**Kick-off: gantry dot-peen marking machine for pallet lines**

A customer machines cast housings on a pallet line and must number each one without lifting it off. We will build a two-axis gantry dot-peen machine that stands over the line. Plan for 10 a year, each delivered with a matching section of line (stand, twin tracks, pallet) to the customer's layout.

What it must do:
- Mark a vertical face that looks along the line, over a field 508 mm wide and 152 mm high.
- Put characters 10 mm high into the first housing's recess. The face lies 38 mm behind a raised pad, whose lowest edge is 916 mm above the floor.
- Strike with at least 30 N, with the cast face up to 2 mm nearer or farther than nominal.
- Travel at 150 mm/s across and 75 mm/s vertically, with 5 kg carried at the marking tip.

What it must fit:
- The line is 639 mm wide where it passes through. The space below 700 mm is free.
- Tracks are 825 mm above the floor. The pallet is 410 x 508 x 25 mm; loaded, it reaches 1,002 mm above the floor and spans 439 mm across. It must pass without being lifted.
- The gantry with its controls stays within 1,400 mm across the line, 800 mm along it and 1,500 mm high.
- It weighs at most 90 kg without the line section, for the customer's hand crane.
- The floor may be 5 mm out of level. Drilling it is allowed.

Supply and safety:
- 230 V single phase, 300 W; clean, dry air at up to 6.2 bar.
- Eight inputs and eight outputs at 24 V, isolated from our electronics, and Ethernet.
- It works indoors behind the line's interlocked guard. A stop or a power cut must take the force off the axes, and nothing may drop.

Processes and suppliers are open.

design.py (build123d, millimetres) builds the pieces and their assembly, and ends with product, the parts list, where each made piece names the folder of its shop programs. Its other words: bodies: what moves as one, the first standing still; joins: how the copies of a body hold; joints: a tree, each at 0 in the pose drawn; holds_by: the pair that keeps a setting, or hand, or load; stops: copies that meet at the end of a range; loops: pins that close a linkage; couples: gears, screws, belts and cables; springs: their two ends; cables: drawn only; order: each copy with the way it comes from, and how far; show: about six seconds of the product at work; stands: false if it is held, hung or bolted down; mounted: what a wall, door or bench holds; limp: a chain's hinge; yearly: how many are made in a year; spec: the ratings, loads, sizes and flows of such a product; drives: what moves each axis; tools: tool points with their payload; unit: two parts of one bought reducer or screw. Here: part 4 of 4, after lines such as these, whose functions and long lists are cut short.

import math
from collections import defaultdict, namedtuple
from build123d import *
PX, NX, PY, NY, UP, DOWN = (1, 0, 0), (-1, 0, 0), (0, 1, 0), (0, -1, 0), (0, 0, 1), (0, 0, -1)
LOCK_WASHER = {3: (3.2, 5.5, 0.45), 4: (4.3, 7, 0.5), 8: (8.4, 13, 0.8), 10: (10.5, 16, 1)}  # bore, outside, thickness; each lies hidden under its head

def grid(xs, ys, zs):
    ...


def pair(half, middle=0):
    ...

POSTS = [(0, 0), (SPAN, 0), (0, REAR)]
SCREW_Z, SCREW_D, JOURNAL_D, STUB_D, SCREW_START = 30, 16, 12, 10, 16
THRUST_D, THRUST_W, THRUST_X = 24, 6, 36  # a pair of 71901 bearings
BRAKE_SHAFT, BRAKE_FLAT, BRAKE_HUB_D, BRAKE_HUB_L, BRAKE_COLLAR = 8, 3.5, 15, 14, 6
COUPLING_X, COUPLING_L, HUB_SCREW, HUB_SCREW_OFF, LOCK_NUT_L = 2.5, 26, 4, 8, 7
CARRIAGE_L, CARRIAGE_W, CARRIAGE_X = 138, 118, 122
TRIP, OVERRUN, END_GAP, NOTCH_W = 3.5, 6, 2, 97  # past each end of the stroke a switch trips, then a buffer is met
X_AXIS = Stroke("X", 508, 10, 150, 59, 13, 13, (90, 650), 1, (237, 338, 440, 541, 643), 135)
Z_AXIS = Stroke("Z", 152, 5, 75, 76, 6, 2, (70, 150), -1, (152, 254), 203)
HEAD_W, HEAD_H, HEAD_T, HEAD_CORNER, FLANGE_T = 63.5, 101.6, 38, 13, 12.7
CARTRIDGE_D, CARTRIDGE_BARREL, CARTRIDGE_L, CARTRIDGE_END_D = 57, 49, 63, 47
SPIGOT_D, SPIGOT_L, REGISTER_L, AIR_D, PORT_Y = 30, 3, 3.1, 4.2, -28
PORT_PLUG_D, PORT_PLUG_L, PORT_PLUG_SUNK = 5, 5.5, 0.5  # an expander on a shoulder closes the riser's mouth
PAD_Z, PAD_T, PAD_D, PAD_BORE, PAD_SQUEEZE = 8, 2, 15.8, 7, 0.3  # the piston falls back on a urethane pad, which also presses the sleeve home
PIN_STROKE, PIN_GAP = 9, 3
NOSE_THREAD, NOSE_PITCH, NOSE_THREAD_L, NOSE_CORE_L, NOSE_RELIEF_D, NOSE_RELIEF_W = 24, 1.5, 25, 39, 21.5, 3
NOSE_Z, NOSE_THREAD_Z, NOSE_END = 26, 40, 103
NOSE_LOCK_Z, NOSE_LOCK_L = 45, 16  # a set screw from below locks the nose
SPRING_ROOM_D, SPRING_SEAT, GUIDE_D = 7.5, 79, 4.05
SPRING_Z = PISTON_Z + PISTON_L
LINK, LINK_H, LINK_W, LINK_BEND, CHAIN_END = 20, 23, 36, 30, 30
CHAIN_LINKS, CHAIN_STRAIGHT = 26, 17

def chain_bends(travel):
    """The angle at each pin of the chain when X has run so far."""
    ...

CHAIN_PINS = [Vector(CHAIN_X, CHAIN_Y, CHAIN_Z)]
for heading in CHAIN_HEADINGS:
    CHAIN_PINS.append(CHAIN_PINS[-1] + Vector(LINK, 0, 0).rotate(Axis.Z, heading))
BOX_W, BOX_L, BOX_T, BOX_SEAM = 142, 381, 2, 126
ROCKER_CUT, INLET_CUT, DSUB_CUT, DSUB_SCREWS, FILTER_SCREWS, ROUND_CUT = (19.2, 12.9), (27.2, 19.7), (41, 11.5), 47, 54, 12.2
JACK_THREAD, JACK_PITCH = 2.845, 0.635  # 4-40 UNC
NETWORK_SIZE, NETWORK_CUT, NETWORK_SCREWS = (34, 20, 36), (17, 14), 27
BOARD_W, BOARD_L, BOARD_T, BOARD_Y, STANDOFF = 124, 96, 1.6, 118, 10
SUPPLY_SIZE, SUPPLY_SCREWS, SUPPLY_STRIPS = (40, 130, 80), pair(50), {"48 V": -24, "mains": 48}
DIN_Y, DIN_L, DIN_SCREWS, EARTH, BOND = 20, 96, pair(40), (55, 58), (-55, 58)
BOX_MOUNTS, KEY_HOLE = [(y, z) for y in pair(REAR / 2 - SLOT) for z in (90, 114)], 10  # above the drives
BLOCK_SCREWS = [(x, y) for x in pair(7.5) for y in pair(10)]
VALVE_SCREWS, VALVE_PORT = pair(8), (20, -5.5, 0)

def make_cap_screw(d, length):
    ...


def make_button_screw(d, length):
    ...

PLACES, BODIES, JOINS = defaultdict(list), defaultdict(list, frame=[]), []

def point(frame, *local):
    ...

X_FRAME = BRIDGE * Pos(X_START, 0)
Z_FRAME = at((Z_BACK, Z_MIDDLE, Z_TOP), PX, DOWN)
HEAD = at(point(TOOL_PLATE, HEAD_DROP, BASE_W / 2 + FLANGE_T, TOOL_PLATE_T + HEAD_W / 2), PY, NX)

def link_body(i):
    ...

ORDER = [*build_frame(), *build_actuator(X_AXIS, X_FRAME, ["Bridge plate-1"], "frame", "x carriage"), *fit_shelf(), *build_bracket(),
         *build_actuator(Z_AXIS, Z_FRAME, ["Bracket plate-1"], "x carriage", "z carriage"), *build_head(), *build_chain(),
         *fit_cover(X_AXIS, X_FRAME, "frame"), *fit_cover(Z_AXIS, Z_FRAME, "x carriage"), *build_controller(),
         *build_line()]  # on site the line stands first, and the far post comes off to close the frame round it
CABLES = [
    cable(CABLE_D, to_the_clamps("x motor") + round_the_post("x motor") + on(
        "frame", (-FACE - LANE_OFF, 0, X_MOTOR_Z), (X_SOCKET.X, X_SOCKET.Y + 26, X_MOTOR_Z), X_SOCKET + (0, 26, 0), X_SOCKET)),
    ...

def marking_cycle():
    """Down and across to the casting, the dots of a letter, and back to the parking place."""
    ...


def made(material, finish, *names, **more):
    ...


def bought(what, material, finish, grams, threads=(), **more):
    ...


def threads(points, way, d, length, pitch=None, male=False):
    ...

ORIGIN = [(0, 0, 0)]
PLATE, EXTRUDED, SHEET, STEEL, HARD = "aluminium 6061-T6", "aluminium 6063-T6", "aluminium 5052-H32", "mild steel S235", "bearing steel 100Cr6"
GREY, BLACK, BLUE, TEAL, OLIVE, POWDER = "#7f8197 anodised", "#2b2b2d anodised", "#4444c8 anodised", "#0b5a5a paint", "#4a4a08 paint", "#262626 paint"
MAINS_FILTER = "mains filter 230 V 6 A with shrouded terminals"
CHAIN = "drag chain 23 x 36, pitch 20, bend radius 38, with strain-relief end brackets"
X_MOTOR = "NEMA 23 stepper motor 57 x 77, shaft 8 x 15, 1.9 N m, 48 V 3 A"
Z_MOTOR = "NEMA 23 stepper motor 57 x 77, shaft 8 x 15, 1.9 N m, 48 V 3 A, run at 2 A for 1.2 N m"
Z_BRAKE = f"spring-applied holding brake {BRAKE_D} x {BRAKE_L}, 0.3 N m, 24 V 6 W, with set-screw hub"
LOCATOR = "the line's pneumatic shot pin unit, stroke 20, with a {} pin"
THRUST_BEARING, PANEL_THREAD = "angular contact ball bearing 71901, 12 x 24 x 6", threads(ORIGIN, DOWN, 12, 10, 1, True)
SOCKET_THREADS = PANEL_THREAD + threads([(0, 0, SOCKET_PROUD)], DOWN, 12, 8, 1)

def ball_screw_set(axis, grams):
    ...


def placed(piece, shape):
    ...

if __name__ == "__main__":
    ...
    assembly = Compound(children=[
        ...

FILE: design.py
        *placed("Cap screw M4x12", make_cap_screw(4, 12)),  # Cap screw M4x12
        *placed("Cap screw M4x16", make_cap_screw(4, 16)),  # Cap screw M4x16
        *placed("Cap screw M5x20", make_cap_screw(5, 20)),  # Cap screw M5x20
        *placed("Cap screw M6x20", make_cap_screw(6, 20)),  # Cap screw M6x20
        *placed("Cap screw M6x25", make_cap_screw(6, 25)),  # Cap screw M6x25
        *placed("Cap screw M6x30", make_cap_screw(6, 30)),  # Cap screw M6x30
        *placed("Cap screw M8x25", make_cap_screw(8, 25)),  # Cap screw M8x25
        *placed("Cap screw M10x25", make_cap_screw(10, 25)),  # Cap screw M10x25
        *placed("Button screw M3x8", make_button_screw(3, 8)),  # Button screw M3x8
        *placed("Button screw M3x12", make_button_screw(3, 12)),  # Button screw M3x12
        *placed("Button screw M4x8", make_button_screw(4, 8)),  # Button screw M4x8
        *placed("Button screw M4x10", make_button_screw(4, 10)),  # Button screw M4x10
        *placed("Button screw M4x12", make_button_screw(4, 12)),  # Button screw M4x12
        *placed("Button screw M4x16", make_button_screw(4, 16)),  # Button screw M4x16
        *placed("Button screw M4x25", make_button_screw(4, 25)),  # Button screw M4x25
        *placed("Button screw M8x14", make_button_screw(8, 14)),  # Button screw M8x14
        *placed("Button screw M8x16", make_button_screw(8, 16)),  # Button screw M8x16
        *placed("Button screw M8x20", make_button_screw(8, 20)),  # Button screw M8x20
        *placed("Button screw M8x25", make_button_screw(8, 25)),  # Button screw M8x25
        *placed("Button screw M8x40", make_button_screw(8, 40)),  # Button screw M8x40
    ])

product = {
    "name": "Marking machine",
    "yearly": 10,
    "pieces": {
        **made(EXTRUDED, "aluminium", "Main post", "Far post", "Rear post", "Cross rail", "Side rail", "Gusset"),
        **made(EXTRUDED, GREY, "Floor angle"),
        **made(STEEL, "zinc steel", "Outrigger"),
        **made(PLATE, "aluminium", "Foot plate", "Bearing cap", "Nut block"),
        **made(PLATE, GREY, "Tie plate", "Bridge plate", "Bracket plate", "Tool plate", "Head block"),
        **made(EXTRUDED, BLACK, "X base", "Z base"),
        **made(PLATE, BLACK, "Motor housing", "Tail block", "Z tail block", "Carriage", "Carriage table", "Adapter plate"),
        **made(SHEET, BLACK, "X cover", "Z cover"),
        **made(SHEET, POWDER, "Controller chassis", "Controller lid", "Front panel", "Rear panel"),
        **made("structural steel S355", "blackened steel", "Chain shelf", "Chain bracket"),
        **made(PLATE, BLUE, "Head flange"),
        **made(PLATE, BLUE, "Cartridge", threads=threads([(0, 0, CARTRIDGE_L)], DOWN, NOSE_THREAD, NOSE_THREAD_L, NOSE_PITCH)),
        **made("case-hardening steel 16MnCr5", "steel", "Nose", threads=threads([(0, 0, NOSE_THREAD_Z)], UP, NOSE_THREAD, CARTRIDGE_L - NOSE_RELIEF_W - NOSE_THREAD_Z, NOSE_PITCH, True)),
        **made("tool steel O1", "steel", "Sleeve", "Piston", "Stop washer"),
        **made("stainless steel 304", "steel", "Nut shim"),
        **made("spring steel", "steel", "Return spring"),
        **made("FR4", "green plastic", "Motion board"),
        **made(STEEL, OLIVE, "Stand foot", "Stand leg", "Stand beam", "Stand tie"),
        **made(PLATE, OLIVE, "Track", "Pallet"),
        "Casting": bought("the customer's workpiece, a hollow cast housing", "aluminium A356", "#5a0b0b paint", 9000, prop=True),
        "Pallet locator": bought(LOCATOR.format("round"), PLATE, "aluminium", 560), "Relieved pallet locator": bought(LOCATOR.format("relieved"), PLATE, "aluminium", 560),
        "Post cap": bought("end cap for 3 x 3 inch T-slot profile, with ribbed push pins", "ABS", "#4a4a4a plastic", 30),
        "Hole plug": bought("ribbed plug for a 6 mm hole", "LDPE", "black plastic", 0.2),
        "Key hole plug": bought(f"blind grommet for a {KEY_HOLE} mm hole in {BOX_T} mm sheet", "rubber NBR", "black rubber", 0.4),
        "Cable grommet": bought("sleeve grommet, bore 22, for a 25 mm hole", "rubber NBR", "black rubber", 4),
        "Levelling foot": bought("swivel levelling foot M16, pad 75", STEEL, "zinc steel", 480, threads([(0, 0, 35)], UP, 16, 65, male=True)),
        "T-nut": bought("slide-in T-nut M8 with spring ball, for 15-series slot", STEEL, "zinc steel", 14, threads(ORIGIN, DOWN, 8, 7)),
        "End fastener": bought("double end fastener plate for 15-series slot", STEEL, "zinc steel", 15),
        "X guide rail": bought("profile rail MGN12 x 648", HARD, "steel", 420),
        "Z guide rail": bought("profile rail MGN12 x 292", HARD, "steel", 190),
        "Guide block": bought("linear ball guide block MGN12C, light preload", HARD, "steel", 34, threads([(x, y, 13) for x, y in BLOCK_SCREWS], DOWN, 3, 3.5)),
        **ball_screw_set(X_AXIS, 1000), **ball_screw_set(Z_AXIS, 470),
        "X motor": bought(X_MOTOR, STEEL, TEAL, 1050), "X motor shaft": bought(X_MOTOR, STEEL, "steel", 30),
        "Z motor": bought(Z_MOTOR, STEEL, TEAL, 1050), "Z motor shaft": bought(Z_MOTOR, STEEL, "steel", 30),
        "Z brake": bought(Z_BRAKE, STEEL, "blackened steel", 90),
        "Z brake hub": bought(Z_BRAKE, "steel C45", "blackened steel", 14, threads([(BRAKE_HUB_D / 2, 0, -BRAKE_COLLAR / 2)], NX, 3, (BRAKE_HUB_D - BRAKE_SHAFT) / 2)),
        "Coupling": bought("disc coupling 25 x 26 with clamp hubs, bores 8 and 10", PLATE, "aluminium", 28),
        "Thrust bearing inner ring": bought(THRUST_BEARING, HARD, "steel", 4), "Thrust bearing outer ring": bought(THRUST_BEARING, HARD, "steel", 7),
        "Tail bearing inner ring": {"bought": "BEARING 6000"}, "Tail bearing outer ring": {"bought": "BEARING 6000"},
        "Lock nut": bought("self-locking bearing lock nut M12x1", "steel C45", "blackened steel", 8, threads(ORIGIN, UP, JOURNAL_D, LOCK_NUT_L, 1)),
        "Circlip": bought("circlip DIN 471 10 x 1", "spring steel", "blackened steel", 0.4, flexible=True),
        "Buffer": bought("urethane buffer 8 x 8", "TPU", "black rubber", 0.5),
        "Piston pad": bought("urethane buffer washer 7 x 15.8 x 2, 90 Shore A", "TPU", "black rubber", 0.4),
        "Limit switch": bought("flat inductive proximity sensor, 3 mm on any metal, PNP NC, 24 V 10 mA", "PBT-GF30", "grey plastic", 5),
        "Lead clip": bought("cable clip for a 3 mm lead", "PA6", "grey plastic", 1),
        "Cable clamp": bought("five-way snap-in clamp for 6 mm cables, for 15-series slot", "PA6", "black plastic", 9),
        "Tube clamp": bought("double clamp for a 6 mm tube and a 3.5 mm lead", "PA6", "black plastic", 4),
        "Earth washer": bought("toothed lock washer DIN 6798 A 4.3", "spring steel", "zinc steel", 0.14),
        **{f"Lock washer M{d}": bought("ribbed conical lock washer {} x {} x {}".format(*LOCK_WASHER[d]), "spring steel", "blackened steel", grams)
           for d, grams in ((3, 0.05), (4, 0.09), (8, 0.5), (10, 0.9))},
        "Ring terminal": bought("crimp ring terminal M4 for 1.5 mm2", "copper", "zinc steel", 0.8),
        "Junction box": bought("four-way M8 sensor junction box 24 V 1.5 A, four-pole ports with two signals each, with twelve-pole M12 trunk socket", "PBT-GF30", "black plastic", 55),
        "Chain link": bought(CHAIN, "PA6-GF30", "black plastic", 6),
        "Chain anchor": bought(CHAIN, "PA6-GF30", "black plastic", 9), "Chain end": bought(CHAIN, "PA6-GF30", "black plastic", 9),
        "Stylus": bought("carbide-tipped marking stylus 4 x 90, hardened, 90 degree point", "tool steel O1", "steel", 8),
        "Face seal": {"bought": "ORING 7x1.5", "material": "rubber NBR"}, "Sleeve seal": {"bought": "ORING 13.5x1.5", "material": "rubber NBR"},
        "Solenoid valve": bought("fast 3/2 solenoid valve 24 V 4 W, manifold mount with face seal", PLATE, "dark grey paint", 70, threads([VALVE_PORT], UP, 9.7, 7, 0.907)),
        "Air fitting": bought("push-in fitting G1/8 for 6 mm tube", "brass C360", "chrome", 9, threads(ORIGIN, DOWN, 9.7, 5.5, 0.907, True)),
        "Air set": bought("filter regulator G1/4 with gauge, 6 mm push-in outlet, 24 V 2 W dump valve and pressure switch", PLATE, "grey paint", 520),
        "Port plug": bought(f"ball expander {PORT_PLUG_D} x {PORT_PLUG_L} for sealing a drilling", "stainless steel 303", "steel", 0.7),
        "Nose lock screw": bought("brass-tipped set screw M6 x 16 with locking patch", "steel C45", "blackened steel", 3, threads(ORIGIN, DOWN, 6, NOSE_LOCK_L, male=True)),
        "Fan": bought("fan 50 x 15, 24 V 1.5 W", "PBT-GF30", "black plastic", 28),
        "Fan guard": bought("wire finger guard 50", STEEL, "chrome", 8),
        "Intake grille": bought("filter grille 80", "ABS V0", "black plastic", 14), "Dust mat": bought("filter mat G3, 80 x 6", "foam", "grey foam", 1),
        "Stepper drive": bought("microstepping driver 48 V 4.2 A with two-channel safe torque off and a ready contact", PLATE, "black paint", 280),
        "Drive supply": bought("power supply 230 V to 48 V 5 A in a perforated case", PLATE, "aluminium", 480, threads(grid([0], SUPPLY_SCREWS, [0]), UP, 4, 8)),
        "Control supply": bought("DIN rail power supply 230 V to 24 V 2.5 A", "PC V0", "blue plastic", 330),
        "Safety relay": bought("two-channel safety relay 24 V, three contacts 6 A, manual reset", "PC V0", "yellow plastic", 190),
        "Terminal block": bought("DIN rail terminal blocks L, N, PE, 24 A", "PA6 V0", "grey plastic", 40),
        "DIN rail": bought(f"DIN rail 35 x 7.5 x {DIN_L}", STEEL, "zinc steel", 34),
        "Mains filter": bought(MAINS_FILTER, STEEL, "zinc steel", 65), "Filter terminals": bought(MAINS_FILTER, "PA6 V0", "black plastic", 2),
        "Mains switch": {"bought": "SWITCH rocker", "finish": "red plastic"},
        "Mains inlet": bought("snap-in mains inlet IEC C14, 230 V 10 A", "PA6 V0", "black plastic", 10),
        "Fuse holder": bought("panel fuse holder with fuse 5 x 20, T 4 A", "PA6 V0", "black plastic", 8, PANEL_THREAD),
        "Stop button": bought("latching stop button, two NC contacts, 24 V 1 A", "PA6", "red plastic", 12, PANEL_THREAD),
        "Start button": bought("start push button, NO, 24 V 1 A", "PA6", "green plastic", 9, PANEL_THREAD),
        "Guard socket": bought("twelve-pole panel socket M12", "brass C360", "chrome", 14, SOCKET_THREADS),
        "Cable socket": bought("keyed panel socket M12, 60 V 4 A", "brass C360", "chrome", 14, SOCKET_THREADS),
        "Cable plug": bought("keyed straight plug M12, 60 V 4 A, moulded on its cable", "PA6", "black plastic", 12, threads(ORIGIN, DOWN, 12, 7, 1, True)),
        "Trunk socket": bought("keyed eight-pole panel socket M12, 30 V 2 A", "brass C360", "chrome", 14, SOCKET_THREADS),
        "Trunk plug": bought("keyed eight-pole straight plug M12, 30 V 2 A, moulded on its cable", "PA6", "black plastic", 12, threads(ORIGIN, DOWN, 12, 7, 1, True)),

        "Network module": bought("serial to Ethernet converter 5 V 0.15 A with RJ45 panel socket", "PBT-GF30", "black plastic", 25, threads(grid(pair(NETWORK_SCREWS / 2), [0], [0]), UP, 3, 8)),
        "IO socket": bought("D-sub 25 panel socket", "PBT-GF30", "zinc steel", 14, threads(grid(pair(DSUB_SCREWS / 2), [0], [0]), UP, JACK_THREAD, 6, JACK_PITCH)),
        "Jack post": bought("D-sub jack post 4-40 UNC", "brass C360", "chrome", 1,
                            threads(ORIGIN, DOWN, JACK_THREAD, 7.9, JACK_PITCH, True) + threads([(0, 0, 4)], DOWN, JACK_THREAD, 3.5, JACK_PITCH)),
        "Panel nut": {"bought": "ISO4035 M12x1"},
        "Clinch nut": {"bought": "CLINCH M4"}, "Standoff": {"bought": f"STANDOFF M3x{STANDOFF}"},
        "Earth stud": {"bought": "STUD M4x12"},
        "Insert nut M4": {"bought": "ISO10511 M4"},
        "Foot nut": {"bought": "ISO4035 M16"}, "Nut M4": {"bought": "ISO4032 M4"}, "Earth stud nut": {"bought": "ISO4032 M4"},
        **{n: {"bought": f"{standard} {n.split()[-1]}", "finish": "zinc steel" if "M6" in n or "M8" in n else "blackened steel"}
           for kind, standard in (("Cap screw", "ISO4762"), ("Button screw", "ISO7380"), ("Countersunk", "ISO10642"), ("Set screw", "ISO4026"), ("Dowel", "ISO2338"))
           for n in PLACES if n.startswith(kind)},
    },
    "bodies": dict(BODIES),
    "joins": JOINS,
    "joints": [
        {"name": "x", "type": "slide", "on": "frame", "moves": "x carriage", "at": point(X_FRAME, CARRIAGE_X, 0, SCREW_Z), "axis": PX, "range": [-OVERRUN, X_AXIS.travel + OVERRUN]},
        {"name": "z", "type": "slide", "on": "x carriage", "moves": "z carriage", "at": point(Z_FRAME, CARRIAGE_X, 0, SCREW_Z), "axis": DOWN, "range": [-OVERRUN, Z_AXIS.travel + OVERRUN]},
        {"name": "pin", "type": "slide", "on": "z carriage", "moves": "pin", "at": point(HEAD, 0, 0, SPRING_Z), "axis": PY, "range": [0, PIN_STROKE],
         "holds_by": "load"},  # the controller fires it by its valve, 16 to 48 N on a piston that seals by its fit, and the spring returns it
        {"name": "x screw", "type": "hinge", "on": "frame", "moves": "x screw", "at": point(X_FRAME, THRUST_X, 0, SCREW_Z), "axis": PX},
        {"name": "z screw", "type": "hinge", "on": "x carriage", "moves": "z screw", "at": point(Z_FRAME, THRUST_X, 0, SCREW_Z), "axis": DOWN},
        *[{"name": f"chain {i}", "type": "hinge", "on": link_body(i - 1), "moves": link_body(i), "at": list(CHAIN_PINS[i]), "axis": UP,
           "range": [-0.1 - bend, LINK_BEND + 1 - bend], "limp": True} for i, bend in enumerate(chain_bends(0))],
    ],
    "loops": [{"between": [link_body(CHAIN_LINKS - 1), "x carriage"], "at": list(CHAIN_PINS[-1]), "axis": UP}],
    "stops": [
        {"joint": "x", "at": -OVERRUN, "between": ["Carriage-1", "Buffer-1"]}, {"joint": "x", "at": X_AXIS.travel + OVERRUN, "between": ["Carriage-1", "Buffer-2"]},
        {"joint": "z", "at": -OVERRUN, "between": ["Carriage-2", "Buffer-3"]}, {"joint": "z", "at": Z_AXIS.travel + OVERRUN, "between": ["Carriage-2", "Buffer-4"]},
        {"joint": "pin", "at": 0, "between": ["Piston-1", "Piston pad-1"]}, {"joint": "pin", "at": PIN_STROKE, "between": ["Piston-1", "Stop washer-1"]},
    ],
    "couples": [{"follows": f"{a.name.lower()} screw", "drive": a.name.lower(), "ratio": -360 / a.lead,
                 "between": [f"{a.name} ball screw-1", f"{a.name} ball nut-1"], "unit": True} for a in (X_AXIS, Z_AXIS)],
    "springs": [{"copy": "Return spring-1", "from": ["pin", point(HEAD, 0, 0, SPRING_Z)], "to": ["z carriage", point(HEAD, 0, 0, SPRING_SEAT)]}],
    "drives": [  # thrust = 2 pi x torque x 0.9 / lead
        {"joint": "x", "by": ["X motor-1", "X motor shaft-1"], "rated": 400, "peak": 1000, "speed": X_AXIS.speed},
        {"joint": "z", "by": ["Z motor-1", "Z motor shaft-1"], "rated": 550, "peak": 1300, "speed": Z_AXIS.speed, "brake": True},
    ],
    "tools": [{"on": "Nose-1", "at": point(HEAD, 0, 0, NOSE_END), "payload_kg": 5}],
    # 230 V 4 A: mains inlet, fuse and switch in the live core, filter, terminal block, both supplies.
    #   Earth: inlet to the chassis's stud, on to the terminal block, filter and supplies; lid and end panels each have a stud and a wire.
    # 48 V 5 A: drive supply, unswitched, to two 4.2 A stepper drives.
    #   X motor, 3 A: drive 1, up the rear post. Z motor, 2 A: drive 2, through the chain. Both by 4 x 0.5 mm2 chain cable, 6 across, good for a 30 mm radius.
    # 24 V 2.5 A: control supply, to the safety relay and the motion board, which makes its own 5 V and 3.3 V.
    #   X limit switches: X junction box, 8 x 0.25 mm2 trunk, board inputs.
    #   Z limit switches, valve (0.17 A) and brake (0.25 A, closes without power): Z junction box, 8 x 0.25 mm2 trunk through the chain, board.
    #     Valve and brake each lie between pins 2 (the relay's switched 24 V) and 4 (the board's driver) of their port, never on the box's common plus.
    #     Both trunks, at the controller: 1 plus, 2 home, 3 end, 4 valve, 5 brake, 6 and 8 switched 24 V, 7 minus; X leaves 4, 5, 6 and 8 free.
    #   Dump valve and pressure switch: lead to the air set. Fans, 2 x 0.06 A; start button; the drives' ready contacts: board.
    #   Safety relay: two contacts feed the two torque-off channels of both drives (24 V, 0.04 A each), the third brake, valve and dump valve (0.5 A).
    #   The axes can crush, so they work behind the line's guard. The guard socket brings in its two channels and two of a palm stop button outside it,
    #   each channel in series with one contact of the controller's stop button, and the only reset button, which stands outside too. A reset starts nothing.
    # The line's own 24 V: 8 inputs and 8 fused outputs on two D-subs, optically isolated. Ethernet by the network module.
    # Air, clean and dry, 2.1 to 6.2 bar: air set, 6 mm tube through the chain and a slack loop, valve. The steppers have no encoders.
    "cables": CABLES,
    "order": ORDER,
    "show": marking_cycle(),
    "stands": False,
    "mounted": [f"Floor angle-{i + 1}" for i in range(len(POSTS))],  # the customer's stand rests on the floor
    "spec": {"grams": 77000 + 170000,  # estimates: the gantry, and the customer's stand with tracks and pallet
             "volts": 230, "watts": 300,
             "flows": [{"of": "air", "bar": 6.2, "in": point(HEAD, 3 - HEAD_W / 2, PORT_Y, -8), "out": point(HEAD, 0, 0, PAD_Z - 1), "bore": 3}],
             "work": [{"drive": "pin", "by": "fluid", "out": "pin", "travel": PIN_STROKE, "newtons": 30, "rated": 48}],
             "loads": [{"on": "Nose-1", "newtons": 50, "way": NY}]},
}
